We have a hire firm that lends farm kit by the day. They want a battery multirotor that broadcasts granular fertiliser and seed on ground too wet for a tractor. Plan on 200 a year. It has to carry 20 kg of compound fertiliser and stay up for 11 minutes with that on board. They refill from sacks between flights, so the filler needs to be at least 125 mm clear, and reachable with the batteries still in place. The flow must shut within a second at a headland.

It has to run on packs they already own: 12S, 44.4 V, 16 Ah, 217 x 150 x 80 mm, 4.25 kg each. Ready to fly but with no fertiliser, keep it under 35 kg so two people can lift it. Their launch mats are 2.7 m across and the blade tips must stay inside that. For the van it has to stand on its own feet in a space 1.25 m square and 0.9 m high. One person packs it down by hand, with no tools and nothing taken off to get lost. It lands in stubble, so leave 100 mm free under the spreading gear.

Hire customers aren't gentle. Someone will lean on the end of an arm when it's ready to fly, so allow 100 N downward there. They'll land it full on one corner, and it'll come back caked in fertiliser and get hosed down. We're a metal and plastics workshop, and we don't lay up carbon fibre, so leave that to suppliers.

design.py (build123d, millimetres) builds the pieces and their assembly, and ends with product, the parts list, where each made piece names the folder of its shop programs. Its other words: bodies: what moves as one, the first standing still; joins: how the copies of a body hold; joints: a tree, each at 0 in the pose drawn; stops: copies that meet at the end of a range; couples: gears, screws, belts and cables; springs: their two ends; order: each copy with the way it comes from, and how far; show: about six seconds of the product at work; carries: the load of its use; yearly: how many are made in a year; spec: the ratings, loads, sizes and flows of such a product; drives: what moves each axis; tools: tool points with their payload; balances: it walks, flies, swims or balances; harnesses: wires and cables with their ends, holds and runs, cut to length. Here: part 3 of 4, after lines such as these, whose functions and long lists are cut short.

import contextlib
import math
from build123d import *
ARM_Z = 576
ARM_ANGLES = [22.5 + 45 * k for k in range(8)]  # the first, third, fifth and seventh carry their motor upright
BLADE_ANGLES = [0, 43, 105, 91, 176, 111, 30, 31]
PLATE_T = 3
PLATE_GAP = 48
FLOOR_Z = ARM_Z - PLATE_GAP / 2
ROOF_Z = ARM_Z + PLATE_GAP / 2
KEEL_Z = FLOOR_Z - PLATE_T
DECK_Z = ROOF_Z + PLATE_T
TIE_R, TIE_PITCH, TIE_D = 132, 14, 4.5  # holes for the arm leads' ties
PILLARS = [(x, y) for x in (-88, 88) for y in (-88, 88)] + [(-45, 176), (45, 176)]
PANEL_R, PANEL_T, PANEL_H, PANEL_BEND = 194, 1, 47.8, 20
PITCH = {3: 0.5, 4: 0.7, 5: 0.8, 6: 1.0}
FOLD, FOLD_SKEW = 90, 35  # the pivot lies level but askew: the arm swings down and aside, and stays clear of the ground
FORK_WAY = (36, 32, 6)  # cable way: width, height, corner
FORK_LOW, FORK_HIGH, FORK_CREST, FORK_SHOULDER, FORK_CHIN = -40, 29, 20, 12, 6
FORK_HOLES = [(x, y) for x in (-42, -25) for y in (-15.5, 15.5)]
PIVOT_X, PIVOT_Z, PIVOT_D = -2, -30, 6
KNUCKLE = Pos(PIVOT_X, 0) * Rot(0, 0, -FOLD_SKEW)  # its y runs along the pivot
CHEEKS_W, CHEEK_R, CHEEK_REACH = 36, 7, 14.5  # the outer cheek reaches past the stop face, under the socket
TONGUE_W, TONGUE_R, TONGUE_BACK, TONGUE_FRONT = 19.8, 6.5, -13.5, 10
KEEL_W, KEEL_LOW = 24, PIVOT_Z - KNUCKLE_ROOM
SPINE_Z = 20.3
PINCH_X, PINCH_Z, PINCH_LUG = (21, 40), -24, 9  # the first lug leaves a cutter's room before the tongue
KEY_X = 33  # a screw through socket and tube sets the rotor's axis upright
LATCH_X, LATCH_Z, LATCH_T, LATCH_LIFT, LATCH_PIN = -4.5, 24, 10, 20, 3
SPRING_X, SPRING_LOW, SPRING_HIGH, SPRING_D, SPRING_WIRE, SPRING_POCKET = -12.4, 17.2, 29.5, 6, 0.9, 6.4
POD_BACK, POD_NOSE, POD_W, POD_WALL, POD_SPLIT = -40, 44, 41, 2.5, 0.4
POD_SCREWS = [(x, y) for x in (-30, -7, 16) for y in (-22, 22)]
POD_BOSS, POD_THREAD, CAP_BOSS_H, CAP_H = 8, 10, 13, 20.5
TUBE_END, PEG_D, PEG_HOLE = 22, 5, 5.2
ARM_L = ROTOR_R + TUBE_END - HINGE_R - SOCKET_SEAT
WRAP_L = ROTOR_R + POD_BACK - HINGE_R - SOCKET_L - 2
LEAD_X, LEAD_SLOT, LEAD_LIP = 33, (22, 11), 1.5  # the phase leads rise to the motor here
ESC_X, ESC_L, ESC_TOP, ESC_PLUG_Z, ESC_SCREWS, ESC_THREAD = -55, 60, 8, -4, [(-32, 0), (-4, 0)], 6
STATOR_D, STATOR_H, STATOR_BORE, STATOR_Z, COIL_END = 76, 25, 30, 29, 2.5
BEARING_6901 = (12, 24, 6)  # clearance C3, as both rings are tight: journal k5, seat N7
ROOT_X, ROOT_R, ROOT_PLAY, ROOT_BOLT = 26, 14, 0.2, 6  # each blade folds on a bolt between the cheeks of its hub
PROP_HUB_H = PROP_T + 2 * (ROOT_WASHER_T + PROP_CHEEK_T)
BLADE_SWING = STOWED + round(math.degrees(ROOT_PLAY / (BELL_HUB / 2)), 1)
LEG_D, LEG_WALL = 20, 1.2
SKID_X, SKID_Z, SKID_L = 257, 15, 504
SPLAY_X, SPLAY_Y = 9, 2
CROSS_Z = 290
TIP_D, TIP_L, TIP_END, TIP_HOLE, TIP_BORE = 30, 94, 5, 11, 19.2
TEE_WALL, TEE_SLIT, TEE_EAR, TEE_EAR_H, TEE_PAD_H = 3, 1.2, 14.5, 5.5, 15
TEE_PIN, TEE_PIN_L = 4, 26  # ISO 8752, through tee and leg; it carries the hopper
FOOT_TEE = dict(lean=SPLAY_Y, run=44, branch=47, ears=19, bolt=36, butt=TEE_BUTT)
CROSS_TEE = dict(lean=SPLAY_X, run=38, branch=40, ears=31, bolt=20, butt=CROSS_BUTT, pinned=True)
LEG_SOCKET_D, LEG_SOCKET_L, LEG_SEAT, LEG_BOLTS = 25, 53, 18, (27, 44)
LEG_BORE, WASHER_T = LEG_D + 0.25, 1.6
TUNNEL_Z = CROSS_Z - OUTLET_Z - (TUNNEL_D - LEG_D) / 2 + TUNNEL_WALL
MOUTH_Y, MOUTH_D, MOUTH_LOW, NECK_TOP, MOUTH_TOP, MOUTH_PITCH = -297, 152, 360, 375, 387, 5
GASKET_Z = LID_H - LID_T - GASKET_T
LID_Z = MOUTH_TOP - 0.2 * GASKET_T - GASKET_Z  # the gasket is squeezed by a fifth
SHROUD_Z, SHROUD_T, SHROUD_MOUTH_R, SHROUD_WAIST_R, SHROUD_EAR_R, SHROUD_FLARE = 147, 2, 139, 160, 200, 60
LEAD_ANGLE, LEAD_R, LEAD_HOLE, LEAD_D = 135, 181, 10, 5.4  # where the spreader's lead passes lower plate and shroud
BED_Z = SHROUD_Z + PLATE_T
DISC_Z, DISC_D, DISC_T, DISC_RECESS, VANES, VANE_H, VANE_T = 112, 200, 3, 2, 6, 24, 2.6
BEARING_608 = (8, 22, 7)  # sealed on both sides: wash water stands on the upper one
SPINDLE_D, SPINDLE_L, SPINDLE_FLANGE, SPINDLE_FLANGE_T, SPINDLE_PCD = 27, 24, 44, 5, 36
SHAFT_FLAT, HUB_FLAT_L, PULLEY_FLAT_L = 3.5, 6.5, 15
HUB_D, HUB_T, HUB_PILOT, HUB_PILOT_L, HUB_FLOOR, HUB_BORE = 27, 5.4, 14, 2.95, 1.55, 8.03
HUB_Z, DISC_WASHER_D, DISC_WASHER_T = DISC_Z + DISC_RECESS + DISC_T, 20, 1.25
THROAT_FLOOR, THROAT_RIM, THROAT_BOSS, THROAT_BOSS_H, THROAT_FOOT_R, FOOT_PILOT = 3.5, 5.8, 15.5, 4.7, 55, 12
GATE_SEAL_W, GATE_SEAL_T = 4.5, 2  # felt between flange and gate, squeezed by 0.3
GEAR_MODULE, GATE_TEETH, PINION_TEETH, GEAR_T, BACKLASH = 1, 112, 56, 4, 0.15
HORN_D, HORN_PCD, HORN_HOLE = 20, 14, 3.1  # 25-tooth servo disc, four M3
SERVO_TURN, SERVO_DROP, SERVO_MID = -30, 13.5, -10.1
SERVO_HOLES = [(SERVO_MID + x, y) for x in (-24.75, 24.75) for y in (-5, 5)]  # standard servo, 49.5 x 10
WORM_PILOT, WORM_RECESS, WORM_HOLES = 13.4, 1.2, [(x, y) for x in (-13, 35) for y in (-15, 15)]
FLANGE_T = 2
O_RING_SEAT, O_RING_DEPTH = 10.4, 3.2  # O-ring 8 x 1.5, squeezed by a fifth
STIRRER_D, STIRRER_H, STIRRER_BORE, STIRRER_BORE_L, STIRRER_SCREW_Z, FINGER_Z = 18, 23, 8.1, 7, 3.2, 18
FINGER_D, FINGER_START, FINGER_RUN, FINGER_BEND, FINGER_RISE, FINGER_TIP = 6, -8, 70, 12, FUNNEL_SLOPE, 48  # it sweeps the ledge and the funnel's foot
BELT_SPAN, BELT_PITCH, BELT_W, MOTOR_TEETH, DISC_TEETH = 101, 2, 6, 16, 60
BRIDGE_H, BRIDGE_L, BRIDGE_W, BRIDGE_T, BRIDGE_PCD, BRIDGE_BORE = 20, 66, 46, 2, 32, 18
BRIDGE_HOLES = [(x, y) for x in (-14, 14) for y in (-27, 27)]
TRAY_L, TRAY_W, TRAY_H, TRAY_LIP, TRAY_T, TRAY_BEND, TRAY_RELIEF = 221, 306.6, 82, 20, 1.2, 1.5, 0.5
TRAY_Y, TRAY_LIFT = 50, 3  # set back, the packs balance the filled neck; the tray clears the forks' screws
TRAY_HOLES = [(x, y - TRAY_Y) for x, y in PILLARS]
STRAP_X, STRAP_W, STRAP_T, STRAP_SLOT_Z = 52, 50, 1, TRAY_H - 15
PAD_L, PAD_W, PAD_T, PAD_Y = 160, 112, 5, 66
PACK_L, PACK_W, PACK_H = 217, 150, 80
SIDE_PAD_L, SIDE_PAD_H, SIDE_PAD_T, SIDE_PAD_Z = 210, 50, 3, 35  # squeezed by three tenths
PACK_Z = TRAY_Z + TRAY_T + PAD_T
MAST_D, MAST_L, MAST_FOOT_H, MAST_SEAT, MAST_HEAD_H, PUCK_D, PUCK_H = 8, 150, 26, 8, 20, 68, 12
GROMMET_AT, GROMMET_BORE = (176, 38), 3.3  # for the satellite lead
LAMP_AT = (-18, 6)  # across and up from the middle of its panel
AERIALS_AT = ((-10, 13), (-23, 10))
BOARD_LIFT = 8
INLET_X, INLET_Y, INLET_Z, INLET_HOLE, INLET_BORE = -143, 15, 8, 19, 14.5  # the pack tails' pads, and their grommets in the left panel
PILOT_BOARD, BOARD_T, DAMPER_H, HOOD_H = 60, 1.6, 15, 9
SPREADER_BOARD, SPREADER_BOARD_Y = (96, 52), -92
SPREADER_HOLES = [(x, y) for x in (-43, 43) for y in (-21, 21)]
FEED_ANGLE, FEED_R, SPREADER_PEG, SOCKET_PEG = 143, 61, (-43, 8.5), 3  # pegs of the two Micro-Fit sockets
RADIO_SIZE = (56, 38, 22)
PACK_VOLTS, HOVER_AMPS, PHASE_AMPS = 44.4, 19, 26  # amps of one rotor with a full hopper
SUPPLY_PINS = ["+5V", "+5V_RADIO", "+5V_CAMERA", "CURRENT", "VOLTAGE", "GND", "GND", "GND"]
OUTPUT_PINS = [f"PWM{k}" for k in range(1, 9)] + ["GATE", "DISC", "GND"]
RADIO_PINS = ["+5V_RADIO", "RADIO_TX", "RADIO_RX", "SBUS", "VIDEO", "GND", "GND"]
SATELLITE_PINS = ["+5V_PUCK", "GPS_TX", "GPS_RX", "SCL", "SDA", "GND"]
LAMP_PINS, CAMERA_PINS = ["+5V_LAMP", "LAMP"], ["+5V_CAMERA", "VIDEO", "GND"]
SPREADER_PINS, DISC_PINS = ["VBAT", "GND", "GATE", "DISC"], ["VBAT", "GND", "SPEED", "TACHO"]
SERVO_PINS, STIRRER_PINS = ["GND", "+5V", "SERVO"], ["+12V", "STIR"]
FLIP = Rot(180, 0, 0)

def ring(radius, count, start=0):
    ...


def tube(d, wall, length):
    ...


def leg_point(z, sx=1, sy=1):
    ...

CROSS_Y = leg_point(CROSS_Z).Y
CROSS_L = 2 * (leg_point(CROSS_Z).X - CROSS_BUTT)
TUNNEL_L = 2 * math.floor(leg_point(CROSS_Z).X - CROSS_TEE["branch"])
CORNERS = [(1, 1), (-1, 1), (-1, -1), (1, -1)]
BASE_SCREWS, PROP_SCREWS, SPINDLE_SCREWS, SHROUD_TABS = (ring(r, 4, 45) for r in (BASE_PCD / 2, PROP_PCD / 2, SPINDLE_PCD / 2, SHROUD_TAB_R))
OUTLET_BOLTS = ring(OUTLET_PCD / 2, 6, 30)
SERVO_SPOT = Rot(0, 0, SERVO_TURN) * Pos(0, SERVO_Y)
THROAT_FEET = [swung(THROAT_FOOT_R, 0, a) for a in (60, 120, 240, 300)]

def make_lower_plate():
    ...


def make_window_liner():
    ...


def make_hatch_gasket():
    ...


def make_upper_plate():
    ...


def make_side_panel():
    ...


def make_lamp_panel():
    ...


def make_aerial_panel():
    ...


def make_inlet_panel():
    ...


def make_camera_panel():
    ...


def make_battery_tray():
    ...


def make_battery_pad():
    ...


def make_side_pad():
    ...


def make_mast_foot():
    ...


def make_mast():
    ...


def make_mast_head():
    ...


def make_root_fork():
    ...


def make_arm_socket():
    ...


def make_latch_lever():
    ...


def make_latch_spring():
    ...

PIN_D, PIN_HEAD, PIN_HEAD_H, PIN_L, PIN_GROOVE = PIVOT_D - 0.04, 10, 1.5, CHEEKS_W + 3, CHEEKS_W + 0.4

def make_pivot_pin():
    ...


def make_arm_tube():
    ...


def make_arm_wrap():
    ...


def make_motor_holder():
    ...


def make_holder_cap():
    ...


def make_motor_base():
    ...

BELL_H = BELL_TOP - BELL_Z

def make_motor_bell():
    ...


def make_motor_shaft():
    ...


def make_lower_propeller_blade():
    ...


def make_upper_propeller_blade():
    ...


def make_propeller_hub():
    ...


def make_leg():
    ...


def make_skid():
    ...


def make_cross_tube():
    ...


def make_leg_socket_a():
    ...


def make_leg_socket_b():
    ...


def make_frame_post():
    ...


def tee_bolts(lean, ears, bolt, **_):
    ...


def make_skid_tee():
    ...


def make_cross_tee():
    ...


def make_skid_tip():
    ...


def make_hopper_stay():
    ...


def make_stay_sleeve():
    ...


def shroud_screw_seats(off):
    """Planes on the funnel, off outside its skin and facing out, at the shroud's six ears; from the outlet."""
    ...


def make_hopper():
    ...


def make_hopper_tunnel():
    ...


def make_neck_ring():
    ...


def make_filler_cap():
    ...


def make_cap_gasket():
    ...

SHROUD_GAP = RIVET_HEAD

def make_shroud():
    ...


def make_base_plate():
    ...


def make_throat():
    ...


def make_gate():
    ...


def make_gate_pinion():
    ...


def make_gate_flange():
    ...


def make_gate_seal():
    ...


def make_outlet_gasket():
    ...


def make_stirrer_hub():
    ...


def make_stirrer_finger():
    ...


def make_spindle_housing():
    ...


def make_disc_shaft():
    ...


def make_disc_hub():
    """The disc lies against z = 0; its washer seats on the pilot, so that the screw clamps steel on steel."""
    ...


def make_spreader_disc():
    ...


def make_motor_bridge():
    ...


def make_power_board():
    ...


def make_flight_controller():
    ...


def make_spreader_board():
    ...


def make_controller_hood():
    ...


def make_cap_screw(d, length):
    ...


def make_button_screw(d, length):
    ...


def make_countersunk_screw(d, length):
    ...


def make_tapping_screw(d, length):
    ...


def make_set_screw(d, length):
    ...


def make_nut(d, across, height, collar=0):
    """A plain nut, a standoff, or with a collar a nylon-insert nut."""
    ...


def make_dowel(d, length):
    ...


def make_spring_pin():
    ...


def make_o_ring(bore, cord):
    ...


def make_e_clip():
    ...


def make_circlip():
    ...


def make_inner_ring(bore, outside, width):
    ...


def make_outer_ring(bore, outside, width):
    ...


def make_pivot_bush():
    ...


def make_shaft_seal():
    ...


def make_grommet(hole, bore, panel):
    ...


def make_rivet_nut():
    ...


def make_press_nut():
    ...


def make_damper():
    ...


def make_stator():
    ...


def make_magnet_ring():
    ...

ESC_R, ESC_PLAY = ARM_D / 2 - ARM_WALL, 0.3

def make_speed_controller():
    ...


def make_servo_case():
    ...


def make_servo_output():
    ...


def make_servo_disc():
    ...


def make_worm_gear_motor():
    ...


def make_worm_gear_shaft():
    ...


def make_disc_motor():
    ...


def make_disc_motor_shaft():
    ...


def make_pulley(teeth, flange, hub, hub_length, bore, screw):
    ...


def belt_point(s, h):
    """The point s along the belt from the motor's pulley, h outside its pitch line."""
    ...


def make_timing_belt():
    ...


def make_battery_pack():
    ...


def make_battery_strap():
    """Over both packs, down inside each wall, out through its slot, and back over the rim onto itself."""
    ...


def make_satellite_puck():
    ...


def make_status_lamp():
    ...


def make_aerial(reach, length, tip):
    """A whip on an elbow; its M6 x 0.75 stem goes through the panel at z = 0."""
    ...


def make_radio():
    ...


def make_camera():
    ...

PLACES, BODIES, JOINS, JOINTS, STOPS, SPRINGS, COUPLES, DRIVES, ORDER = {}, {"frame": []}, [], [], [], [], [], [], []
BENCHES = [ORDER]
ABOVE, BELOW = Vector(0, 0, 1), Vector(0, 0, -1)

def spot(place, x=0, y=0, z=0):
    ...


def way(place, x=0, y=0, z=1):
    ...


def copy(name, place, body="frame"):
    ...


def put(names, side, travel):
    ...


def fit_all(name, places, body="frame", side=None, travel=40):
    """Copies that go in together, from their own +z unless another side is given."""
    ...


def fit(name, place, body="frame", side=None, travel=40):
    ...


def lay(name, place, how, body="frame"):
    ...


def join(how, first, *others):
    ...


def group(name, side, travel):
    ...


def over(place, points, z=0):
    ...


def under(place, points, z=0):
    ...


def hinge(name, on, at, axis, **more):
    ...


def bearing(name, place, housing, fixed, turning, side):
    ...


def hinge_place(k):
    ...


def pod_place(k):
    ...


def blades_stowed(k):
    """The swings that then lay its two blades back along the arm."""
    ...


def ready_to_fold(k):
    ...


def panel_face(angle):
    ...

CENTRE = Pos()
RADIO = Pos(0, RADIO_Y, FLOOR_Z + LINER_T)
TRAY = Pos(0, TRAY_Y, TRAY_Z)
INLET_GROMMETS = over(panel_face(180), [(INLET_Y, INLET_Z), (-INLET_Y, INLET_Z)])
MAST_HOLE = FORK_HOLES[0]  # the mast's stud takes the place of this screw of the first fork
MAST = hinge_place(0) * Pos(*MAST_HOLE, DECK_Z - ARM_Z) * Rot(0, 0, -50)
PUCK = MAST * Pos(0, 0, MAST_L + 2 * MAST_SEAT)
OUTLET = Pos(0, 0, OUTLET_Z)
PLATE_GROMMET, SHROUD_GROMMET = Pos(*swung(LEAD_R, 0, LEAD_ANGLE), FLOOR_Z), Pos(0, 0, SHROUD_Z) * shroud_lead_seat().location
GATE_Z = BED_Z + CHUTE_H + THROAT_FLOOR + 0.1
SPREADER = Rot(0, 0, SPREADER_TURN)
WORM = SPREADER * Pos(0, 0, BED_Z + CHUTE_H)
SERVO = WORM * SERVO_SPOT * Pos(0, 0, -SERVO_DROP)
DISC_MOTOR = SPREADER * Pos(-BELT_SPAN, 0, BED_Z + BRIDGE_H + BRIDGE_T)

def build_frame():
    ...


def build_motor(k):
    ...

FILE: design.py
def build_arm(k):
    place, pod, fold, latch, fork = hinge_place(k), pod_place(k), f"fold {k + 1}", f"latch {k + 1}", f"Root fork-{k + 1}"
    pivot = place * KNUCKLE * Pos(0, 0, PIVOT_Z) * Rot(-90, 0, 0)
    outward, along_slot = way(place, 1, 0, 0), way(pivot, 1, 0, 0)
    with group(f"socket {k + 1}", along_slot, 40):
        socket = fit("Arm socket", place, fold)
        join("press", socket, *[fit("Pivot bush", side * Pos(0, 0, TONGUE_W / 2), fold) for side in (pivot, pivot * FLIP)])
    pin = fit("Pivot pin", pivot * FLIP * Pos(0, 0, -CHEEKS_W / 2), side=way(pivot), travel=50)
    join("snap", fit("Pivot clip", pivot * FLIP * Pos(0, 0, PIN_GROOVE - CHEEKS_W / 2) * Rot(0, 0, 90), side=BELOW, travel=20), pin)
    along = pod * Rot(0, 90, 0) * Rot(0, 0, 180)
    arm = fit("Arm tube", along * Pos(0, 0, TUBE_END - ARM_L), fold, travel=60)
    fit("Key screw", place * Pos(KEY_X, 0, SPINE_Z), fold)
    fit_all("Pinch screw", over(place * Plane.XZ.location, [(x, PINCH_Z) for x in PINCH_X], KEEL_W / 2), fold)
    spring = fit("Latch spring", place * Pos(SPRING_X, 0, SPRING_LOW))
    lever = fit("Latch lever", place, latch)
    join("press", fit("Latch pin", place * Pos(LATCH_X, -FORK_CREST / 2, LATCH_Z) * Rot(-90, 0, 0)), fork)
    wrap = lay("Arm wrap", along * Pos(0, 0, POD_BACK - 1 - WRAP_L), "wound", fold)
    fit("Speed controller", pod, fold, outward, 100)
    with group(f"motor {k + 1}", way(pod), 60):
        build_motor(k)
    cap = fit("Holder cap", pod, fold, way(pod * FLIP))
    fit_all("Clamp screw", under(pod, POD_SCREWS, -CAP_BOSS_H), fold)
    fit_all("Plate screw", under(pod, ESC_SCREWS, -CAP_H), fold)  # they draw the controller, on thermal paste, against tube and finned cap
    join("clamp", arm, socket, cap, f"Motor holder-{k + 1}")
    join("glue", arm, wrap)
    hinge(latch, "frame", spot(place, LATCH_X, 0, LATCH_Z), way(place, 0, -1, 0), range=[0, LATCH_LIFT])
    # The craft stands on its skids while each arm is let down by hand; its weight keeps it folded
    hinge(fold, "frame", spot(pivot), way(pivot), range=[0, FOLD], after=ready_to_fold(k), holds_by=[lever, socket])
    STOPS.extend({"joint": fold, "at": end, "between": [socket, fork]} for end in (0, FOLD))
    STOPS.extend([{"joint": latch, "at": 0, "between": [lever, socket]}, {"joint": latch, "at": LATCH_LIFT, "between": [lever, fork]}])
    SPRINGS.append({"copy": spring, "from": ["frame", spot(place, SPRING_X, 0, SPRING_LOW)], "to": [latch, spot(place, SPRING_X, 0, SPRING_HIGH)]})


def close_frame():
    plate = fit("Upper plate", Pos(0, 0, ROOF_Z), travel=80)
    join("snap", fit("Grommet", Pos(*GROMMET_AT, DECK_Z)), plate)
    fit_all("Fork screw", [hinge_place(k) * Pos(*p, DECK_Z - ARM_Z) for k in range(8) for p in FORK_HOLES if (k, p) != (0, MAST_HOLE)])
    fit("Mast stud", MAST * Pos(0, 0, 6.5))
    foot, mast = fit("Mast foot", MAST), fit("Mast", MAST * Pos(0, 0, MAST_SEAT))
    head = fit("Mast head", PUCK * Pos(0, 0, -MAST_HEAD_H))
    join("glue", mast, foot, head)
    join("glue", fit("Satellite puck", PUCK), head)
    join("glue", fit("Hatch gasket", Pos(0, 0, DECK_Z)), plate)
    fit_all("Tray spacer", over(CENTRE, PILLARS, DECK_Z))
    fit("Battery tray", TRAY)
    fit_all("Tray screw", over(TRAY, TRAY_HOLES, TRAY_T), travel=100)
    join("glue", "Battery tray-1", *fit_all("Battery pad", over(TRAY, [(0, -PAD_Y), (0, PAD_Y)], TRAY_T), travel=100))
    for side in (-1, 1):
        join("glue", "Battery tray-1", fit("Side pad", TRAY * Pos(0, side * (TRAY_W / 2 - TRAY_T), SIDE_PAD_Z) * Rot(90 * side, 0, 0)))


def leg_axis(sx, sy):
    return (leg_point(KEEL_Z, sx, sy) - leg_point(SKID_Z, sx, sy)).normalized()


def fit_tee(name, centre, run, branch):
    """Pushes a tee onto the end of its branch tube."""
    run = -run if run.dot(branch) > 0 else run
    return fit(name, Plane(centre, run, run.cross(branch)).location, side=way(Pos(), *-branch))


def bolt_tee(place, sizes, outside):
    place = place if Vector(way(place)).dot(Vector(outside)) > 0 else place * Rot(0, 0, 2 * sizes["lean"]) * Rot(0, 180, 0)
    ears, bolt = tee_bolts(**sizes)
    put([copy("Ear screw", p) for p in over(place, ears, TEE_EAR_H)] + [copy("Tee bolt", place * Pos(*bolt, TEE_PAD_H))], way(place), 40)
    fit_all("Locknut", under(place, ears, -TEE_EAR_H) + under(place, [bolt], -TEE_PAD_H), travel=8)


def build_landing_gear(cross_tees):
    legs, feet = [], []
    for k, (sx, sy) in enumerate(CORNERS):
        top, down = leg_point(KEEL_Z, sx, sy), -leg_axis(sx, sy)
        square = lambda v: Plane(top, v - down * v.dot(down), down).location
        fit("Frame post", Pos(top.X, top.Y, FLOOR_Z), side=(sx, sy, 0), travel=10)
        fit("Leg socket " + "AB"[sx == sy], square(ABOVE), side=BELOW)
        fit("Leg washer", Pos(top.X, top.Y, DECK_Z))
        fit("Leg screw", Pos(top.X, top.Y, DECK_Z + WASHER_T), travel=80)
        place = square(Vector(-1, 0, 0))
        legs.append(fit("Leg", place * Pos(0, 0, LEG_SEAT), travel=300))
        bolts = [(0, z) for z in LEG_BOLTS]
        fit_all("Leg bolt", over(place * Plane.XZ.location, bolts, LEG_SOCKET_D / 2), travel=32)
        fit_all("Locknut", under(place * Plane.XZ.location, bolts, -LEG_SOCKET_D / 2), travel=8)
        join("press", fit("Tee pin", PLACES["Cross tee"][k] * Pos(0, 0, -TEE_PIN_L / 2), side=Vector(way(PLACES["Cross tee"][k])) * sx * sy, travel=26), legs[k])
        bolt_tee(PLACES["Cross tee"][k], CROSS_TEE, (0, sy, 0))
        feet.append(fit_tee("Skid tee", leg_point(SKID_Z, sx, sy), Vector(0, 1, 0), -down))
        join("clamp", legs[k], cross_tees[k], feet[k])
    skids = fit_all("Skid", [Pos(sx * SKID_X, -SKID_L / 2, SKID_Z) * Rot(-90, 0, 0) for sx in (-1, 1)], travel=SKID_L)
    for k, (sx, sy) in enumerate(CORNERS):
        bolt_tee(PLACES["Skid tee"][k], FOOT_TEE, (-sx, 0, 0))
        join("clamp", skids[sx > 0], feet[k])
        join("press", fit("Skid tip", Pos(sx * SKID_X, sy * (SKID_L / 2 + TIP_END - TIP_L), SKID_Z) * Rot(-90 * sy, 0, 0), travel=100), skids[sx > 0])


def thread_over_finger(moves):
    """What was put last came by these moves, along the stirrer's finger and up or down, counted from its place."""
    BENCHES[-1][-1] = {"put": BENCHES[-1][-1]["put"], "path": [spot(SPREADER, x, 0, z) for x, z in moves]}


def build_throat():
    fit("Throat", SPREADER * Pos(0, 0, BED_Z))
    fit("Stirrer seal", WORM * Pos(0, 0, (WORM_RECESS + O_RING_DEPTH) / 2), side=BELOW)
    worm = put([copy("Stirrer motor", WORM), copy("Stirrer motor shaft", WORM, "stirrer")], BELOW, 80)
    fit_all("Sunk screw", over(WORM, WORM_HOLES, THROAT_FLOOR - 0.3))
    in_mesh = Rot(0, 0, (180 + SERVO_TURN * GATE_TEETH) / PINION_TEETH)
    servo = put([copy("Gate servo", SERVO), copy("Gate servo output", SERVO * in_mesh, "gate servo")], BELOW, 60)
    fit_all("Foot screw", under(SERVO, SERVO_HOLES))
    gate = fit("Gate", SPREADER * Pos(0, 0, GATE_Z) * Rot(0, 0, 90), "gate")
    seat = SPREADER * SERVO_SPOT * Pos(0, 0, GATE_Z) * in_mesh
    fit("Servo disc", seat, "gate servo")
    fit("Short screw", seat, "gate servo")
    pinion = fit("Gate pinion", seat, "gate servo")
    fit_all("Plate screw", over(seat, ring(HORN_PCD / 2, 4), GEAR_T), "gate servo")
    boss, rim = WORM * Pos(0, 0, THROAT_FLOOR + THROAT_BOSS_H + 0.4), WORM * Pos(0, 0, THROAT_FLOOR + THROAT_RIM)
    with group("stirrer", ABOVE, 40):
        join("weld", fit("Stirrer hub", boss, "stirrer"), fit("Stirrer finger", boss * Pos(FINGER_START, 0, FINGER_Z), "stirrer", way(boss, 1, 0, 0)))
    fit("Hub set screw", boss * Pos(8, 0, STIRRER_SCREW_Z) * Rot(0, 90, 0), "stirrer", travel=15)
    with group("flange", ABOVE, 40):
        join("glue", fit("Gate flange", rim), fit("Outlet gasket", rim * Pos(0, 0, FLANGE_T)), fit("Gate seal", rim * Pos(0, 0, -GATE_SEAL_T), side=BELOW))
    thread_over_finger([(0, 4), (39.5, 0), (0, 20.6), (40, 23), (0, 40)])
    hinge("stirrer", "frame", spot(WORM), [0, 0, 1])
    hinge("gate servo", "frame", spot(SERVO), [0, 0, -1], range=[0, 180])
    hinge("gate", "frame", spot(WORM), [0, 0, 1], range=[0, 90])
    COUPLES.append({"follows": "gate servo", "drive": "gate", "ratio": GATE_TEETH / PINION_TEETH, "between": [pinion, gate]})
    DRIVES.append({"joint": "gate", "by": servo, "rated": 1.6, "peak": 4.5, "speed": 170})
    DRIVES.append({"joint": "stirrer", "by": worm, "rated": 1, "peak": 2, "speed": 360})


def build_disc_drive():
    mesh = lambda tooth, x: Rot(0, 0, math.degrees(math.atan2(belt_point((tooth + 0.5) * BELT_PITCH, 0)[1], belt_point((tooth + 0.5) * BELT_PITCH, 0)[0] - x)))
    spindle, small = SPREADER * Pos(0, 0, SHROUD_Z - SPINDLE_L), DISC_MOTOR * mesh(136, 0)
    spun = SPREADER * mesh(61, BELT_SPAN)
    join("press", fit("Base plate", SPREADER * Pos(0, 0, SHROUD_Z)), *fit_all("Press nut", over(CENTRE, SHROUD_TABS, BED_Z)))
    with group("spindle", BELOW, 60):
        housing = fit("Spindle housing", spindle)
        lower = bearing("Disc bearing", spindle * Pos(0, 0, BEARING_608[2] + 1), housing, "frame", "disc", ABOVE)
        shaft = fit("Disc shaft", spun * Pos(0, 0, HUB_Z - HUB_PILOT_L + HUB_FLOOR), "disc", travel=60)
        upper = bearing("Disc bearing", spindle * Pos(0, 0, SPINDLE_L - BEARING_608[2]), housing, "frame", "disc", ABOVE)
        join("press", fit("Shaft seal", spindle, side=BELOW), housing)
    fit_all("Plate screw", over(SPREADER, SPINDLE_SCREWS, BED_Z))
    large = fit("Disc pulley", spun * Pos(0, 0, BED_Z + 1), "disc")
    fit("Hub set screw", spun * Pos(SHAFT_FLAT + 5, 0, BED_Z + 4.5) * Rot(0, 90, 0), "disc", travel=20)
    board = SPREADER * Pos(0, SPREADER_BOARD_Y, BED_Z)
    fit_all("Bridge standoff", over(DISC_MOTOR, BRIDGE_HOLES, -BRIDGE_H - BRIDGE_T))
    fit_all("Board standoff", over(board, SPREADER_HOLES))
    fit_all("Plate screw", under(SPREADER * Pos(-BELT_SPAN, 0), BRIDGE_HOLES, SHROUD_Z))
    fit_all("Short screw", under(board, SPREADER_HOLES, -PLATE_T))
    with group("disc motor", ABOVE, 60):
        fit("Motor bridge", DISC_MOTOR * Pos(0, 0, -BRIDGE_T))
        motor = put([copy("Disc motor", DISC_MOTOR), copy("Disc motor shaft", small, "disc motor")], ABOVE, 40)
        fit_all("Short screw", under(DISC_MOTOR, ring(BRIDGE_PCD / 2, 4, 45), -BRIDGE_T))
        pinion = fit("Motor pulley", small * Pos(0, 0, -BRIDGE_H), "disc motor", BELOW)
        fit("Pulley set screw", small * Pos(6, 0, 3 - BRIDGE_H) * Rot(0, 90, 0), "disc motor", travel=20)
    belt = lay("Timing belt", SPREADER * Pos(-BELT_SPAN, 0, BED_Z + 12.5), "wound")
    fit("Spreader board", board * Pos(0, 0, BOARD_LIFT))
    fit_all("Short screw", over(DISC_MOTOR, BRIDGE_HOLES) + over(board, SPREADER_HOLES, BOARD_LIFT + BOARD_T), travel=60)
    join("press", shaft, lower, upper)
    hinge("disc", "frame", spot(spindle), [0, 0, -1])
    hinge("disc motor", "frame", spot(DISC_MOTOR), [0, 0, -1])
    COUPLES.append({"follows": "disc motor", "drive": "disc", "between": [pinion, large], "belt": belt})
    DRIVES.append({"joint": "disc", "by": motor, "rated": 0.45, "peak": 0.9, "speed": 7500})
    return spun


def build_spreader():
    hopper = fit("Hopper", OUTLET)
    tunnels = [OUTLET * Pos(-TUNNEL_L / 2, sy * CROSS_Y, TUNNEL_Z) * Rot(0, 90, 0) for sy in (-1, 1)]
    join("weld", hopper, fit("Neck ring", OUTLET * Pos(0, MOUTH_Y, NECK_TOP)), *fit_all("Hopper tunnel", tunnels, travel=TUNNEL_L))
    join("crimp", hopper, *fit_all("Rivet nut", under(OUTLET, OUTLET_BOLTS)), *[fit("Rivet nut", OUTLET * seat.location) for seat in shroud_screw_seats(0)])
    with group("throat", BELOW, 80):
        build_throat()
    thread_over_finger([(0, -3), (-39.5, 0), (0, -17), (-40, -23), (0, -40)])
    fit_all("Throat screw", under(WORM, OUTLET_BOLTS), travel=70)
    with group("disc drive", BELOW, 100):
        spun = build_disc_drive()
    fit_all("Foot screw", under(SPREADER, THROAT_FEET, SHROUD_Z))
    shroud = fit("Shroud", Pos(0, 0, SHROUD_Z), side=BELOW, travel=200)
    join("snap", fit("Shroud grommet", SHROUD_GROMMET), shroud)
    fit_all("Plate screw", under(CENTRE, SHROUD_TABS, SHROUD_Z - SHROUD_T))
    for seat in shroud_screw_seats(SHROUD_GAP + SHROUD_T):
        fit("Shroud screw", OUTLET * seat.location, travel=20)
    fit("Disc hub", spun * Pos(0, 0, HUB_Z), "disc", BELOW)
    fit("Disc set screw", spun * Pos(SHAFT_FLAT + 8, 0, HUB_Z + HUB_T / 2) * Rot(0, 90, 0), "disc", travel=20)
    fit("Spreader disc", spun * Pos(0, 0, DISC_Z), "disc", BELOW)
    fit("Disc washer", Pos(0, 0, HUB_Z - HUB_PILOT_L) * FLIP, "disc")
    fit("Fork screw", Pos(0, 0, HUB_Z - HUB_PILOT_L - DISC_WASHER_T) * FLIP, "disc")
    tubes = fit_all("Cross tube", [Pos(-CROSS_L / 2, sy * CROSS_Y, CROSS_Z) * Rot(sy * SPLAY_Y, 0, 0) * Rot(0, 90, 0) for sy in (-1, 1)], side=(1, 0, 0), travel=420)
    tees = [fit_tee("Cross tee", leg_point(CROSS_Z, sx, sy), leg_axis(sx, sy), Vector(-sx, 0, 0)) for sx, sy in CORNERS]
    for fitting, (_, sy) in zip(tees, CORNERS):
        join("clamp", tubes[sy > 0], fitting)
    return tees


def fit_propeller(k):
    name, rotor, seat = ("Upper propeller", "Lower propeller")[k % 2], f"rotor {k + 1}", PLACES["Motor bell"][k] * Pos(0, 0, BELL_H)
    hub, blades = copy(name + " hub", seat, rotor), []
    for body, turn in zip(blades_stowed(k), (0, 180)):
        place = Pos(*spot(seat, z=PROP_HUB_H / 2)) * Rot(0, 0, BLADE_ANGLES[k] + turn)
        blades.append(copy(name + " blade", place, body))
        hinge(body, rotor, spot(place, ROOT_X), way(seat), range=[-BLADE_SWING, BLADE_SWING], holds_by=[hub, blades[-1]])
        STOPS.extend({"joint": body, "at": end, "between": [blades[-1], hub]} for end in (-BLADE_SWING, BLADE_SWING))
    put([hub, *blades], way(seat), 40)
    fit_all("Clamp screw", over(seat, PROP_SCREWS, PROP_HUB_H), rotor)


def finish_craft():
    with group("spreader", BELOW, 650):
        tees = build_spreader()
    build_landing_gear(tees)
    lid = OUTLET * Pos(0, MOUTH_Y, LID_Z)
    with group("cap", ABOVE, 40):
        join("press", fit("Filler cap", lid, "filler cap"), fit("Cap gasket", lid * Pos(0, 0, GASKET_Z), "filler cap", BELOW))
    ORDER[-1].update(lead=MOUTH_PITCH, at=spot(lid))
    JOINTS.append({"name": "filler cap", "type": "screw", "on": "frame", "moves": "filler cap", "at": spot(lid), "axis": [0, 0, 1], "pitch": MOUTH_PITCH, "range": [0, 990], "comes_out": True})
    for k in range(8):
        fit_propeller(k)
    for side in (-1, 1):
        fit("Battery pack", Pos(0, TRAY_Y + side * PACK_W / 2, PACK_Z), travel=100)
    for x in (-STRAP_X, STRAP_X):
        join("tie", lay("Battery strap", TRAY * Pos(x, 0), "threaded"), "Battery tray-1")


build_frame()
for arm_index in range(8):
    build_arm(arm_index)
close_frame()
finish_craft()


def copies(name, piece):
    return [place * piece for place in PLACES[name]]


# PACK    44.4 V, 154 A in hover with a full hopper, 350 A for five seconds: two packs in parallel, each by AWG6 and an anti-spark AS150 pair
#         to tails that are soldered into the power board. Unplugging them isolates the craft.
# VBAT    PACK behind the shunts. Each rotor: 19 A in hover, 44 A at most, by its arm lead to its speed controller, and on by three phase leads
#         (26 A in hover) with an MR60 plug. The spreader: 2.3 A behind a 5 A fuse, by the lead down the leg to the spreader board, and on to the
#         disc motor's own driver.
# +5V     three 1 A converters on the power board, by the supply link: +5V for the flight controller alone, +5V_RADIO for the radio and, behind a
#         polyfuse, the satellite puck, +5V_CAMERA for the camera and, behind a polyfuse, the lamp.
# +3V3    on the flight controller: processor, inertial sensor, barometer.
# +12V    3 A on the spreader board: stirrer motor, 1.6 A, switched by a transistor. A second +5V there feeds the gate servo.
# There are no brakes, encoders or stop button: the speed controllers sense the windings, and the radio disarms the rotors.


def socket_of(board, number):
    return {"board": board + "-1", "ref": f"J{number}"}


def lead_of(unit_copy, place, at, out, row, by="lead", **more):
    return {"on": unit_copy, "by": by, "at": spot(place, *at), "out": way(place, *out), "row": way(place, *row), **more}


def tie_on(holder, at, along, **more):
    return {"tie": holder, "at": [round(v, 2) for v in at], "along": [round(v, 6) for v in along], **more}


def tape_on(holder, at, along, place=CENTRE):
    return {"by": "tape", "on": holder, "at": spot(place, *at), "along": way(place, *along)}


def grip_of(grommet, place, **more):
    return {"by": grommet, "at": spot(place, z=-1.5), "along": way(place), **more}


def pin_to_pin(nets, size, amps):
    colour = lambda net: "black" if net in ("GND", "LAMP", "STIR") else "red" if net[0] == "+" or net == "VBAT" else "white"
    return [[net, f"a.{pin}", f"b.{pin}", f"{size} {colour(net)}", 0.02 if colour(net) == "white" else amps] for pin, net in enumerate(nets, 1)]


def plain_lead(name, after, a, b, via, nets, size, amps, cover="twisted", **holds):
    return {"name": name, "after": after, "ends": {"a": a, "b": b}, "holds": holds, "runs": [{"via": ["a", *via, "b"], "cover": cover}], "wires": pin_to_pin(nets, size + " silicone", amps)}


def arm_lead(k):
    ray, controller, label = Rot(0, 0, ARM_ANGLES[k]), f"Speed controller-{k + 1}", "too short to reach another arm's socket"
    return {
        "name": f"Arm lead {k + 1}", "after": controller,
        "ends": {"power": {**socket_of("Power board", 11 + k), "keyed": label}, "signal": {**socket_of("Power board", 21 + k), "keyed": label},
                 "esc": lead_of(controller, pod_place(k), (ESC_X, 0, 0), (-1, 0, 0), (0, 1, 0), pitch=5)},
        "holds": {"tie": tie_on("Lower plate-1", spot(ray, TIE_R, 0, FLOOR_Z + 5), way(ray, 1, 0, 0))},
        "runs": [["power", 33, "tie"], ["signal", 55, "tie"], {"via": ["tie", 689, spot(ray, 195, 0, ARM_Z + 6), spot(ray, 300, 0, ARM_Z), "esc"], "cover": "braid"}],
        "wires": [["GND", "power.1", "esc.2", "AWG12 silicone black", HOVER_AMPS], ["VBAT", "power.2", "esc.3", "AWG12 silicone red", HOVER_AMPS],
                  [f"PWM{k + 1}", "signal.1", "esc.4", "AWG26 silicone white", 0.02], ["GND", "signal.2", "esc.1", "AWG26 silicone black", 0.02]],
    }


def phase_leads(k):
    pod = pod_place(k)
    return {
        "name": f"Phase leads {k + 1}", "after": f"@motor {k + 1}",
        "ends": {"a": lead_of(f"Speed controller-{k + 1}", pod, (ESC_X + ESC_L, 0, ESC_PLUG_Z), (1, 0, 0), (0, 1, 0), "MR60"),
                 "b": lead_of(f"Stator-{k + 1}", pod, (LEAD_X, 0, STATOR_Z - COIL_END), (0, 0, -1), (0, 1, 0), pitch=5)},
        "runs": [["a", 41, spot(pod, LEAD_X - 2, 0, 1), "b"]],
        "wires": [[f"{phase}{k + 1}", f"a.{pin}", f"b.{pin}", f"AWG12 silicone {colour}", PHASE_AMPS] for pin, (phase, colour) in enumerate(zip("UVW", ("black", "yellow", "blue")), 1)],
    }


def pack_wires(a, b):
    return [[net, f"{a}.{pin}", f"{b}.{pin}", f"AWG6 silicone {colour}", 4 * HOVER_AMPS + 1] for pin, (net, colour) in enumerate((("GND", "black"), ("PACK", "red")), 1)]


def pack_plug(side, out, mate, **more):
    return {"by": "AS150", "at": [-215, TRAY_Y / 2 + side * 20, PACK_Z + 62], "out": [out, 0, 0], "row": [0, -side, 0], "mates": mate, "keyed": "either pack fits either tail", **more}


def pack_tail(k, side):
    return {
        "name": f"Pack tail {k}", "after": "Flight controller-1",
        "ends": {"board": {**socket_of("Power board", k), "out": way(CENTRE, -1, 0, 2)}, "plug": pack_plug(side, -1, f"Pack lead {k}.plug", fitted_in_place=True, after="Battery pack-2")},
        "holds": {"grommet": grip_of(f"Inlet grommet-{k}", INLET_GROMMETS[k - 1])},
        "runs": [["board", 60, "grommet", 195, [-250, side * INLET_Y, ARM_Z + 14], [-288, side * 18 + 12, PACK_Z + 25], "plug"]],
        "wires": pack_wires("board", "plug"),
    }


def pack_lead(k, side):
    return {
        "name": f"Pack lead {k}",
        "ends": {"pack": lead_of(f"Battery pack-{k}", CENTRE, (-PACK_L / 2, TRAY_Y + side * 20, PACK_Z + 62), (-1, 0, 0), (0, -side, 0), pitch=8), "plug": pack_plug(side, 1, f"Pack tail {k}.plug")},
        "runs": [["pack", 84, "plug"]],
        "wires": pack_wires("pack", "plug"),
    }


def aerial_lead(k, aerial):
    socket = lead_of("Radio-1", RADIO, (-RADIO_SIZE[0] / 2, 12 - 12 * k, 14), (-1, 0, 0), (0, 1, 0), "SMA", keyed="one is reverse-polarity")
    return {
        "name": aerial + " lead", "after": "Speed controller-8",
        "ends": {"a": socket, "b": lead_of(aerial + "-1", panel_face(225), (*AERIALS_AT[1 - k], -7), (0, 0, -1), (1, 0, 0))},
        "runs": [["a", 125, "b"]],
        "cables": [{"kind": "coax", "d": 1.8, "from": "a", "to": "b", "amps": 0.1}],
    }


def beside_leg(z, off):
    return list(leg_point(z, -1, 1) + Vector(0, LEG_D / 2 + off, 0))


def spreader_cable(name, after, board, inline, via, first_net, **holds):
    nets = zip([first_net] + SPREADER_PINS[1:], ("brown", "blue", "white", "black"), (2.3, 2.3, 0.02, 0.02))
    return {"name": name, "after": after, "ends": {"a": board, "b": {"by": "M12 4", "at": beside_leg(403, 9), "after": "Skid tip-4", "fitted_in_place": True, **inline}}, "holds": holds, "runs": [["a", *via, "b"]],
            "cables": [{"kind": "4x0.5 cable", "d": LEAD_D, "from": "a", "to": "b", "cores": [[net, str(pin), str(pin), colour, amps] for pin, (net, colour, amps) in enumerate(nets, 1)]}]}


UP_LEG, FEED = way(CENTRE, *leg_axis(-1, 1)), Rot(0, 0, FEED_ANGLE)
HARNESSES = [
    plain_lead("Supply link", "Flight controller-1", socket_of("Power board", 3), socket_of("Flight controller", 1), [35], SUPPLY_PINS, "AWG28", 0.55),
    plain_lead("Output link", "Flight controller-1", socket_of("Power board", 4), socket_of("Flight controller", 2), [35], OUTPUT_PINS, "AWG28", 0.1),
    plain_lead("Radio lead", "Flight controller-1", socket_of("Flight controller", 3), lead_of("Radio-1", RADIO, (0, RADIO_SIZE[1] / 2, 15), (0, 1, 0), (1, 0, 0), "JST GH 7"), [105], RADIO_PINS, "AWG26", 0.6),
    plain_lead("Camera lead", "Flight controller-1", socket_of("Flight controller", 6), lead_of("Camera-1", panel_face(90), (0, 0, 0), (0, 0, -1), (1, 0, 0), pitch=1.3), [105, "tape", 85], CAMERA_PINS, "AWG26", 0.6,
               tape=tape_on("Lower plate-1", (0, 120, FLOOR_Z + 1.5), (0, 1, 0))),
    plain_lead("Lamp lead", "Flight controller-1", socket_of("Flight controller", 5), lead_of("Status lamp-1", panel_face(315), (*LAMP_AT, -18), (0, 0, -1), (1, 0, 0), pitch=1.3), [105, "tape", 65], LAMP_PINS, "AWG26", 0.04,
               tape=tape_on("Pillar-3", (PILLARS[2][0] - 4.5, PILLARS[2][1], ARM_Z + 8), (0, 1, 0))),
    plain_lead("Satellite lead", "Satellite puck-1", {**socket_of("Flight controller", 4), "fitted_in_place": True}, lead_of("Satellite puck-1", PUCK, (PUCK_D / 2 + 2, 0, 3.5), (1, 0, 0), (0, 1, 0), pitch=0.6),
               [100, "tape", 110, "grommet", 75, "low", 68, "high", 72], SATELLITE_PINS, "AWG28", 0.1, "braid",
               tape=tape_on("Lower plate-1", (104, 4, FLOOR_Z + 2.5), (1, 0, 0)), grommet=grip_of("Grommet-1", Pos(*GROMMET_AT, DECK_Z)),
               low=tie_on("Mast-1", spot(MAST, 6, 0, 55), ABOVE), high=tie_on("Mast-1", spot(PUCK, 6, 0, -45), ABOVE)),
    *[arm_lead(k) for k in range(8)],
    *[phase_leads(k) for k in range(8)],
    aerial_lead(0, "Stub aerial"),
    aerial_lead(1, "Hanging aerial"),
    spreader_cable("Spreader feed", "Speed controller-8", {**socket_of("Power board", 5), "out": way(FEED, 1, 0, 0)}, {"out": UP_LEG, "mates": "Spreader tail.b"}, [67, "tape", 74, "grommet", 105, "leg", 34], "VFUSED>VBAT",
                   tape=tape_on("Pillar-2", (PILLARS[1][0] - 4.2, PILLARS[1][1] - 4.2, ARM_Z + 2), (-1, 1, 0)), grommet=grip_of("Plate grommet-1", PLATE_GROMMET),
                   leg=tie_on("Leg-2", beside_leg(475, 3), UP_LEG, after="Skid tip-4")),
    spreader_cable("Spreader tail", "@disc drive", socket_of("Spreader board", 1), {"out": [-v for v in UP_LEG], "mates": "Spreader feed.b"},
                   [60, "plate", 82, "motor", 145, "far", 135, "grommet", 196, [-165, 145, 232], beside_leg(CROSS_Z, 10), "leg", 34], "VBAT",
                   plate=tape_on("Base plate-1", (-108, -66, BED_Z + 3), (-1, 1, 0), SPREADER), motor=tape_on("Disc motor-1", (-24, 0, 14), (0, 1, 0), DISC_MOTOR),
                   far=tape_on("Base plate-1", (-50, 100, BED_Z + 3), (2, 1, 0), SPREADER),
                   grommet=grip_of("Shroud grommet-1", SHROUD_GROMMET, after="Shroud grommet-1"), leg=tie_on("Leg-2", beside_leg(331, 3), UP_LEG, after="Skid tip-4")),
    plain_lead("Disc motor lead", "Spreader board-1", socket_of("Spreader board", 2), lead_of("Disc motor-1", DISC_MOTOR, (0, -21, 30), (0, -1, 0), (1, 0, 0), pitch=2), [115], DISC_PINS, "AWG22", 1.7),
    plain_lead("Servo lead", "@disc drive", socket_of("Spreader board", 3), lead_of("Gate servo-1", SERVO, (SERVO_MID + 20.2, 0, -22), (1, 0, 0), (0, 1, 0), pitch=1.8), [110, "tape", 95], SERVO_PINS, "AWG22", 1,
               tape=tape_on("Base plate-1", (85, -5, BED_Z + 2), (0, 1, 0), SPREADER)),
    plain_lead("Stirrer lead", "@disc drive", socket_of("Spreader board", 4), lead_of("Stirrer motor-1", WORM, (100, 0, -16.5), (1, 0, 0), (0, 1, 0), "solder", pitch=20.8), [100, "tape", 80], STIRRER_PINS, "AWG22", 1.6,
               tape=tape_on("Base plate-1", (108, -52, BED_Z + 2), (1, 2, 0), SPREADER)),
    pack_tail(1, -1),
    pack_tail(2, 1),
    pack_lead(1, -1),
    pack_lead(2, 1),
]


if __name__ == "__main__":
    assembly = Compound(children=[
        *copies("Lower plate", make_lower_plate()),  # Lower plate
        *copies("Window liner", make_window_liner()),  # Window liner
        *copies("Upper plate", make_upper_plate()),  # Upper plate
        *copies("Hatch gasket", make_hatch_gasket()),  # Hatch gasket
        *copies("Base plate", make_base_plate()),  # Base plate
        *copies("Side panel", make_side_panel()),  # Side panel
        *copies("Lamp panel", make_lamp_panel()),  # Lamp panel
        *copies("Aerial panel", make_aerial_panel()),  # Aerial panel
        *copies("Inlet panel", make_inlet_panel()),  # Inlet panel
        *copies("Camera panel", make_camera_panel()),  # Camera panel
        *copies("Battery tray", make_battery_tray()),  # Battery tray
        *copies("Battery pad", make_battery_pad()),  # Battery pad
        *copies("Side pad", make_side_pad()),  # Side pad
        *copies("Mast foot", make_mast_foot()),  # Mast foot
        *copies("Mast", make_mast()),  # Mast
        *copies("Mast head", make_mast_head()),  # Mast head

        *copies("Root fork", make_root_fork()),  # Root fork
        *copies("Arm socket", make_arm_socket()),  # Arm socket
        *copies("Latch lever", make_latch_lever()),  # Latch lever
        *copies("Latch spring", make_latch_spring()),  # Latch spring
        *copies("Pivot pin", make_pivot_pin()),  # Pivot pin
        *copies("Arm tube", make_arm_tube()),  # Arm tube
        *copies("Arm wrap", make_arm_wrap()),  # Arm wrap
        *copies("Motor holder", make_motor_holder()),  # Motor holder
        *copies("Holder cap", make_holder_cap()),  # Holder cap
        *copies("Motor base", make_motor_base()),  # Motor base
        *copies("Motor bell", make_motor_bell()),  # Motor bell
        *copies("Motor shaft", make_motor_shaft()),  # Motor shaft
        *copies("Upper propeller hub", make_propeller_hub()),  # Upper propeller hub
        *copies("Upper propeller blade", make_upper_propeller_blade()),  # Upper propeller blade
        *copies("Lower propeller hub", make_propeller_hub()),  # Lower propeller hub
        *copies("Lower propeller blade", make_lower_propeller_blade()),  # Lower propeller blade
        *copies("Leg", make_leg()),  # Leg
        *copies("Skid", make_skid()),  # Skid
        *copies("Cross tube", make_cross_tube()),  # Cross tube
        *copies("Leg socket A", make_leg_socket_a()),  # Leg socket A
        *copies("Leg socket B", make_leg_socket_b()),  # Leg socket B
        *copies("Frame post", make_frame_post()),  # Frame post
        *copies("Skid tee", make_skid_tee()),  # Skid tee
        *copies("Cross tee", make_cross_tee()),  # Cross tee
        *copies("Skid tip", make_skid_tip()),  # Skid tip
        *copies("Hopper stay", make_hopper_stay()),  # Hopper stay
        *copies("Stay sleeve", make_stay_sleeve()),  # Stay sleeve
        *copies("Hopper", make_hopper()),  # Hopper
        *copies("Hopper tunnel", make_hopper_tunnel()),  # Hopper tunnel
        *copies("Neck ring", make_neck_ring()),  # Neck ring
        *copies("Filler cap", make_filler_cap()),  # Filler cap
        *copies("Cap gasket", make_cap_gasket()),  # Cap gasket
        *copies("Shroud", make_shroud()),  # Shroud
        *copies("Throat", make_throat()),  # Throat
        *copies("Gate", make_gate()),  # Gate
        *copies("Gate pinion", make_gate_pinion()),  # Gate pinion
        *copies("Gate flange", make_gate_flange()),  # Gate flange
        *copies("Gate seal", make_gate_seal()),  # Gate seal
        *copies("Outlet gasket", make_outlet_gasket()),  # Outlet gasket
        *copies("Stirrer hub", make_stirrer_hub()),  # Stirrer hub
        *copies("Stirrer finger", make_stirrer_finger()),  # Stirrer finger
        *copies("Spindle housing", make_spindle_housing()),  # Spindle housing
        *copies("Disc shaft", make_disc_shaft()),  # Disc shaft
        *copies("Disc hub", make_disc_hub()),  # Disc hub
        *copies("Spreader disc", make_spreader_disc()),  # Spreader disc
        *copies("Motor bridge", make_motor_bridge()),  # Motor bridge
        *copies("Power board", make_power_board()),  # Power board
        *copies("Flight controller", make_flight_controller()),  # Flight controller
        *copies("Spreader board", make_spreader_board()),  # Spreader board
        *copies("Controller hood", make_controller_hood()),  # Controller hood
        *copies("Disc washer", tube(DISC_WASHER_D, (DISC_WASHER_D - 4.3) / 2, DISC_WASHER_T)),  # Disc washer
        *copies("Tray spacer", tube(8, 2.4, TRAY_LIFT)),  # Tray spacer
        *copies("Pillar", make_nut(3, 5.5, PLATE_GAP)),  # Pillar
        *copies("Board standoff", make_nut(3, 5.5, BOARD_LIFT)),  # Board standoff
        *copies("Bridge standoff", make_nut(3, 5.5, BRIDGE_H)),  # Bridge standoff
        *copies("Damper", make_damper()),  # Damper
        *copies("Rivet nut", make_rivet_nut()),  # Rivet nut
        *copies("Press nut", make_press_nut()),  # Press nut
        *copies("Circlip", make_circlip()),  # Circlip
        *copies("Pivot bush", make_pivot_bush()),  # Pivot bush
        *copies("Shaft seal", make_shaft_seal()),  # Shaft seal
        *copies("Inlet grommet", make_grommet(INLET_HOLE, INLET_BORE, PANEL_T)),  # Inlet grommet
        *copies("Grommet", make_grommet(LEAD_HOLE, GROMMET_BORE, PLATE_T)),  # Grommet
        *copies("Plate grommet", make_grommet(LEAD_HOLE, LEAD_D, PLATE_T)),  # Plate grommet
        *copies("Shroud grommet", make_grommet(LEAD_HOLE, LEAD_D, SHROUD_T)),  # Shroud grommet
        *copies("Stirrer seal", make_o_ring(8, 1.5)),  # Stirrer seal
        *copies("Tee pin", make_spring_pin()),  # Tee pin
        *copies("Servo disc", make_servo_disc()),  # Servo disc
        *copies("Stator", make_stator()),  # Stator
        *copies("Magnet ring", make_magnet_ring()),  # Magnet ring
        *copies("Speed controller", make_speed_controller()),  # Speed controller
        *copies("Gate servo", make_servo_case()),  # Gate servo
        *copies("Gate servo output", make_servo_output()),  # Gate servo output
        *copies("Stirrer motor", make_worm_gear_motor()),  # Stirrer motor
        *copies("Stirrer motor shaft", make_worm_gear_shaft()),  # Stirrer motor shaft
        *copies("Disc motor", make_disc_motor()),  # Disc motor
        *copies("Disc motor shaft", make_disc_motor_shaft()),  # Disc motor shaft
        *copies("Disc pulley", make_pulley(DISC_TEETH, 42, 20, 7, 8, 4)),  # Disc pulley
        *copies("Motor pulley", make_pulley(MOTOR_TEETH, 13, 13, 6, 5, 3)),  # Motor pulley
        *copies("Timing belt", make_timing_belt()),  # Timing belt
        *copies("Battery pack", make_battery_pack()),  # Battery pack
        *copies("Battery strap", make_battery_strap()),  # Battery strap
        *copies("Satellite puck", make_satellite_puck()),  # Satellite puck
        *copies("Status lamp", make_status_lamp()),  # Status lamp
        *copies("Lamp nut", make_nut(16, 19, 2.5)),  # Lamp nut
        *copies("Hanging aerial", make_aerial(28, 168, 6)),  # Hanging aerial
        *copies("Stub aerial", make_aerial(40, 60, 10)),  # Stub aerial
        *copies("Radio", make_radio()),  # Radio
        *copies("Camera", make_camera()),  # Camera
        *copies("Fork screw", make_button_screw(4, 10)),  # Fork screw
        *copies("Short screw", make_button_screw(3, 6)),  # Short screw
        *copies("Plate screw", make_button_screw(3, 8)),  # Plate screw
        *copies("Tray screw", make_button_screw(3, 14)),  # Tray screw
        *copies("Stay screw", make_button_screw(5, 16)),  # Stay screw
        *copies("Ear screw", make_cap_screw(3, 16)),  # Ear screw
        *copies("Motor screw", make_button_screw(4, 8)),  # Motor screw
        *copies("Pinch screw", make_cap_screw(4, 22)),  # Pinch screw
        *copies("Key screw", make_button_screw(4, 5)),  # Key screw
        *copies("Tee bolt", make_button_screw(3, 35)),  # Tee bolt
        *copies("Leg bolt", make_button_screw(3, 30)),  # Leg bolt
        *copies("Leg screw", make_cap_screw(6, 65)),  # Leg screw
        *copies("Throat screw", make_cap_screw(4, 22)),  # Throat screw
        *copies("Sunk screw", make_countersunk_screw(4, 10)),  # Sunk screw
        *copies("Clamp screw", make_cap_screw(3, 20)),  # Clamp screw
        *copies("Foot screw", make_tapping_screw(3.5, 13)),  # Foot screw
        *copies("Shroud screw", make_button_screw(4, 14)),  # Shroud screw
        *copies("Panel screw", make_button_screw(3, 5)),  # Panel screw
        *copies("Mast stud", make_set_screw(4, 16)),  # Mast stud
        *copies("Hub set screw", make_set_screw(4, 5)),  # Hub set screw
        *copies("Disc set screw", make_set_screw(3, 8)),  # Disc set screw
        *copies("Pulley set screw", make_set_screw(3, 4)),  # Pulley set screw
        *copies("Locknut", make_nut(3, 5.5, 2.4, 1.6)),  # Locknut
        *copies("Aerial nut", make_nut(6, 10, 3.2)),  # Aerial nut
        *copies("Leg washer", tube(12, 2.8, WASHER_T)),  # Leg washer
        *copies("Latch pin", make_dowel(LATCH_PIN, FORK_CREST)),  # Latch pin
        *copies("Pivot clip", make_e_clip()),  # Pivot clip
        *copies("Motor bearing outer ring", make_outer_ring(*BEARING_6901)),  # Motor bearing outer ring
        *copies("Motor bearing inner ring", make_inner_ring(*BEARING_6901)),  # Motor bearing inner ring
        *copies("Disc bearing outer ring", make_outer_ring(*BEARING_608)),  # Disc bearing outer ring
        *copies("Disc bearing inner ring", make_inner_ring(*BEARING_608)),  # Disc bearing inner ring
    ])


def thread(d, start, end, male=False, pitch=None):
    return {"male": male, "d": d, "pitch": pitch or PITCH[d], "from": list(start), "to": list(end)}


def tapped(points, d, start, end):
    return [thread(d, (x, y, start), (x, y, end)) for x, y in points]


def made(name, material, finish, **more):
    return {name: {"folder": name.lower().replace(" ", "_"), "material": material, "finish": finish, **more}}


def standard(name):
    return {"bought": name, "finish": "stainless steel"}


def unit(name, material, finish, grams, threads=(), **more):
    return {"bought": name, "material": material, "finish": finish, "grams": grams, **({"threads": threads} if threads else {}), **more}


LAMINATE = "phenolic laminate"
TUBE = "aluminium 7075-T6"
ALLOY, SHEET, DIE_CAST, STAINLESS, NYLON = "aluminium 6061-T6", "aluminium 5052-H32", "aluminium A380", "stainless steel 303", "PA6-GF30"
BLACK, CARBON = "#1e1e20 anodised", "#232428 paint"
OUTRUNNER = "frameless brushless outrunner motor 7625, 110 KV, 44.4 V, 2.7 N m, 4 N m peak"
SERVO_NAME = "waterproof metal-gear servo, standard case, 5 V, 180 deg, 2.5 N m"
WORM_NAME = "stirrer motor with worm gear, type 5840, 12 V 1.6 A, 60 rpm, 1 N m"
DISC_MOTOR_NAME = "brushless motor 42 x 44 with built-in driver, 44.4 V, 4700 rpm, 0.13 N m"
PROPELLER = "balanced folding carbon-fibre propeller 30 x 10 inch, {}, blades on friction hinges, bore 10, four M3 on 23"
UNLOCKED = {joint: value for k in range(8) for joint, value in ready_to_fold(k).items()}
FOLDED = {f"fold {k + 1}": FOLD for k in range(8)}
FLYING = [d["joint"] for d in DRIVES if d["joint"].startswith("rotor")]

product = {
    "name": "Eight-rotor farm drone with granule spreader",
    "yearly": 200,
    "pieces": {
        **made("Lower plate", LAMINATE, CARBON),
        **made("Window liner", "PC", "black plastic"),
        **made("Upper plate", LAMINATE, CARBON),
        **made("Hatch gasket", "foam", "black rubber"),
        **made("Base plate", LAMINATE, CARBON),
        **made("Side panel", SHEET, BLACK),
        **made("Lamp panel", SHEET, BLACK),
        **made("Aerial panel", SHEET, BLACK),
        **made("Inlet panel", SHEET, BLACK),
        **made("Camera panel", SHEET, BLACK),
        **made("Battery tray", SHEET, "#55585e paint"),
        **made("Battery pad", "foam", "black rubber"),
        **made("Side pad", "foam", "black rubber"),
        **made("Mast foot", ALLOY, BLACK),
        **made("Mast", TUBE, CARBON),
        **made("Mast head", ALLOY, BLACK),
        **made("Root fork", ALLOY, "aluminium", threads=tapped(FORK_HOLES, 4, PLATE_GAP / 2, FORK_WAY[1] / 2) + tapped(FORK_HOLES, 4, -PLATE_GAP / 2, -FORK_WAY[1] / 2)),
        **made("Arm socket", ALLOY, "aluminium"),
        **made("Latch lever", ALLOY, "aluminium"),
        **made("Latch spring", "stainless spring steel 301", "stainless steel"),
        **made("Pivot pin", STAINLESS, "stainless steel"),
        **made("Arm tube", TUBE, CARBON),
        **made("Arm wrap", "PVC", "#96948f plastic", flexible=True),
        **made("Motor holder", DIE_CAST, "#1e1e20 paint"),
        **made("Holder cap", DIE_CAST, "#1e1e20 paint"),
        **made("Motor base", ALLOY, BLACK),
        **made("Motor bell", ALLOY, BLACK),
        **made("Motor shaft", STAINLESS, "stainless steel"),
        **made("Leg", TUBE, CARBON),
        **made("Skid", TUBE, CARBON),
        **made("Cross tube", TUBE, CARBON),
        **made("Leg socket A", ALLOY, BLACK),
        **made("Leg socket B", ALLOY, BLACK),
        **made("Frame post", ALLOY, BLACK),
        **made("Skid tee", "PA12", "black plastic"),
        **made("Cross tee", "PA12", "black plastic"),
        **made("Skid tip", "rubber EPDM", "#c8281e plastic"),
        **made("Hopper stay", "acetal (POM)", "black plastic"),
        **made("Stay sleeve", "rubber EPDM", "#7d8b96 plastic"),
        **made("Hopper", "HDPE", "#d6d3e6 plastic"),
        **made("Hopper tunnel", "HDPE", "black plastic"),
        **made("Neck ring", "HDPE", "#d6d3e6 plastic"),
        **made("Filler cap", "PP", "#e6d9a0 plastic"),
        **made("Cap gasket", "rubber EPDM", "black rubber"),
        **made("Shroud", "ASA", "#e4dfcd plastic"),
        **made("Throat", NYLON, "black plastic"),
        **made("Gate", "acetal (POM)", "black plastic"),
        **made("Gate pinion", "acetal (POM)", "white plastic"),
        **made("Gate flange", SHEET, "aluminium"),
        **made("Gate seal", "felt", "#8a8a86 fabric"),
        **made("Outlet gasket", "rubber EPDM", "black rubber"),
        **made("Stirrer hub", "stainless steel 304", "stainless steel"),
        **made("Stirrer finger", "stainless steel 304", "stainless steel"),
        **made("Spindle housing", ALLOY, BLACK),
        **made("Disc shaft", STAINLESS, "stainless steel"),
        **made("Disc hub", STAINLESS, "stainless steel"),
        **made("Spreader disc", NYLON, "#cfc6a4 plastic"),
        **made("Motor bridge", SHEET, "aluminium"),
        **made("Power board", "FR4", "green plastic"),
        **made("Flight controller", "FR4", "green plastic"),
        **made("Spreader board", "FR4", "green plastic"),
        **made("Controller hood", "PA12", "dark grey plastic"),
        "Upper propeller hub": unit(PROPELLER.format("clockwise"), "aluminium 7075", BLACK, 67),
        "Upper propeller blade": unit(PROPELLER.format("clockwise"), "carbon fibre", "#3a4558 plastic", 50),
        "Lower propeller hub": unit(PROPELLER.format("anticlockwise"), "aluminium 7075", BLACK, 67),
        "Lower propeller blade": unit(PROPELLER.format("anticlockwise"), "carbon fibre", "#3a4558 plastic", 50),
        "Disc washer": unit("mudguard washer 4.3 x 20 x 1.25, stainless", "stainless steel", "stainless steel", 3),
        "Tray spacer": unit("plain spacer 3.2 x 8 x 3, aluminium", "aluminium", BLACK, 0.35),
        "Pillar": unit("hexagon standoff M3 x 48, aluminium", "aluminium", "#b02020 paint", 2.5, tapped([(0, 0)], 3, 0, 10) + tapped([(0, 0)], 3, PLATE_GAP, PLATE_GAP - 10)),
        "Board standoff": unit("brass board spacer M3 x 8, threaded through", "brass", "brass", 1.4, tapped([(0, 0)], 3, 0, BOARD_LIFT)),
        "Bridge standoff": unit("brass spacer M3 x 20, threaded through", "brass", "brass", 3.5, tapped([(0, 0)], 3, 0, BRIDGE_H)),
        "Damper": unit("rubber damper 7 x 15, M3 stud and M3 socket", "rubber and steel", "black rubber", 1.5, [thread(3, (0, 0, 0), (0, 0, -5.5), True)] + tapped([(0, 0)], 3, DAMPER_H, DAMPER_H - 6.5)),
        "Rivet nut": unit("blind rivet nut M4, flat head, sheet 0.5-3, stainless", "stainless steel", "stainless steel", 1.4, tapped([(0, 0)], 4, -5.5, -10)),
        "Press nut": unit("broaching nut M3 for laminates, hole 4.2, stainless", "stainless steel", "stainless steel", 0.3, tapped([(0, 0)], 3, 1.5, -1.5)),
        "Circlip": unit("shaft circlip DIN 471 12 x 1, groove 11.5 x 1.1", "spring steel", "blackened spring steel", 0.5),
        "Pivot bush": unit("flanged plain bush 6 x 8 x 6, flange 12, plastic", "filled pa6 with solid lubricant", "dark grey plastic", 0.28),
        "Shaft seal": unit("rotary shaft seal 8 x 22 x 7, type A, nbr", "rubber", "black rubber", 5.1),
        "Inlet grommet": unit("push-in strain relief grommet, 19 mm hole, 1 mm panel, two 7.2 mm leads", "rubber", "black rubber", 1.5, flexible=True),
        "Grommet": unit("push-in strain relief grommet, 10 mm hole, 3 mm panel, 3.3 mm cable", "rubber", "black rubber", 0.8, flexible=True),
        "Plate grommet": unit("push-in strain relief grommet, 10 mm hole, 3 mm panel, 5.4 mm cable", "rubber", "black rubber", 0.7, flexible=True),
        "Shroud grommet": unit("push-in strain relief grommet, 10 mm hole, 2 mm panel, 5.4 mm cable", "rubber", "black rubber", 0.6, flexible=True),
        "Stirrer seal": {"bought": "ORING 8x1.5", "finish": "black rubber"},
        "Tee pin": unit(f"slotted spring pin ISO 8752 {TEE_PIN} x {TEE_PIN_L}, stainless", "stainless steel", "blackened steel", 1.4),
        "Servo disc": unit("aluminium disc horn 20 mm, 25-tooth spline, four M3 on 14", "aluminium 6061", "aluminium", 2.5, tapped(ring(HORN_PCD / 2, 4), 3, 0, -3)),
        "Stator": unit(OUTRUNNER, "electrical steel and copper", "copper", 403),
        "Magnet ring": unit(OUTRUNNER, "steel and NdFeB", "black paint", 222),
        "Speed controller": unit("potted brushless speed controller for a 33 mm bore, 12S, 60 A, PWM input, MR60 socket", "aluminium", BLACK, 80, tapped(ESC_SCREWS, 3, -ESC_R, ESC_THREAD - ESC_R)),
        "Gate servo": unit(SERVO_NAME, "pa6, glass-filled", "black plastic", 58.8),
        "Gate servo output": unit(SERVO_NAME, "brass", "brass", 1.2, tapped([(0, 0)], 3, 15.4, 8.9)),
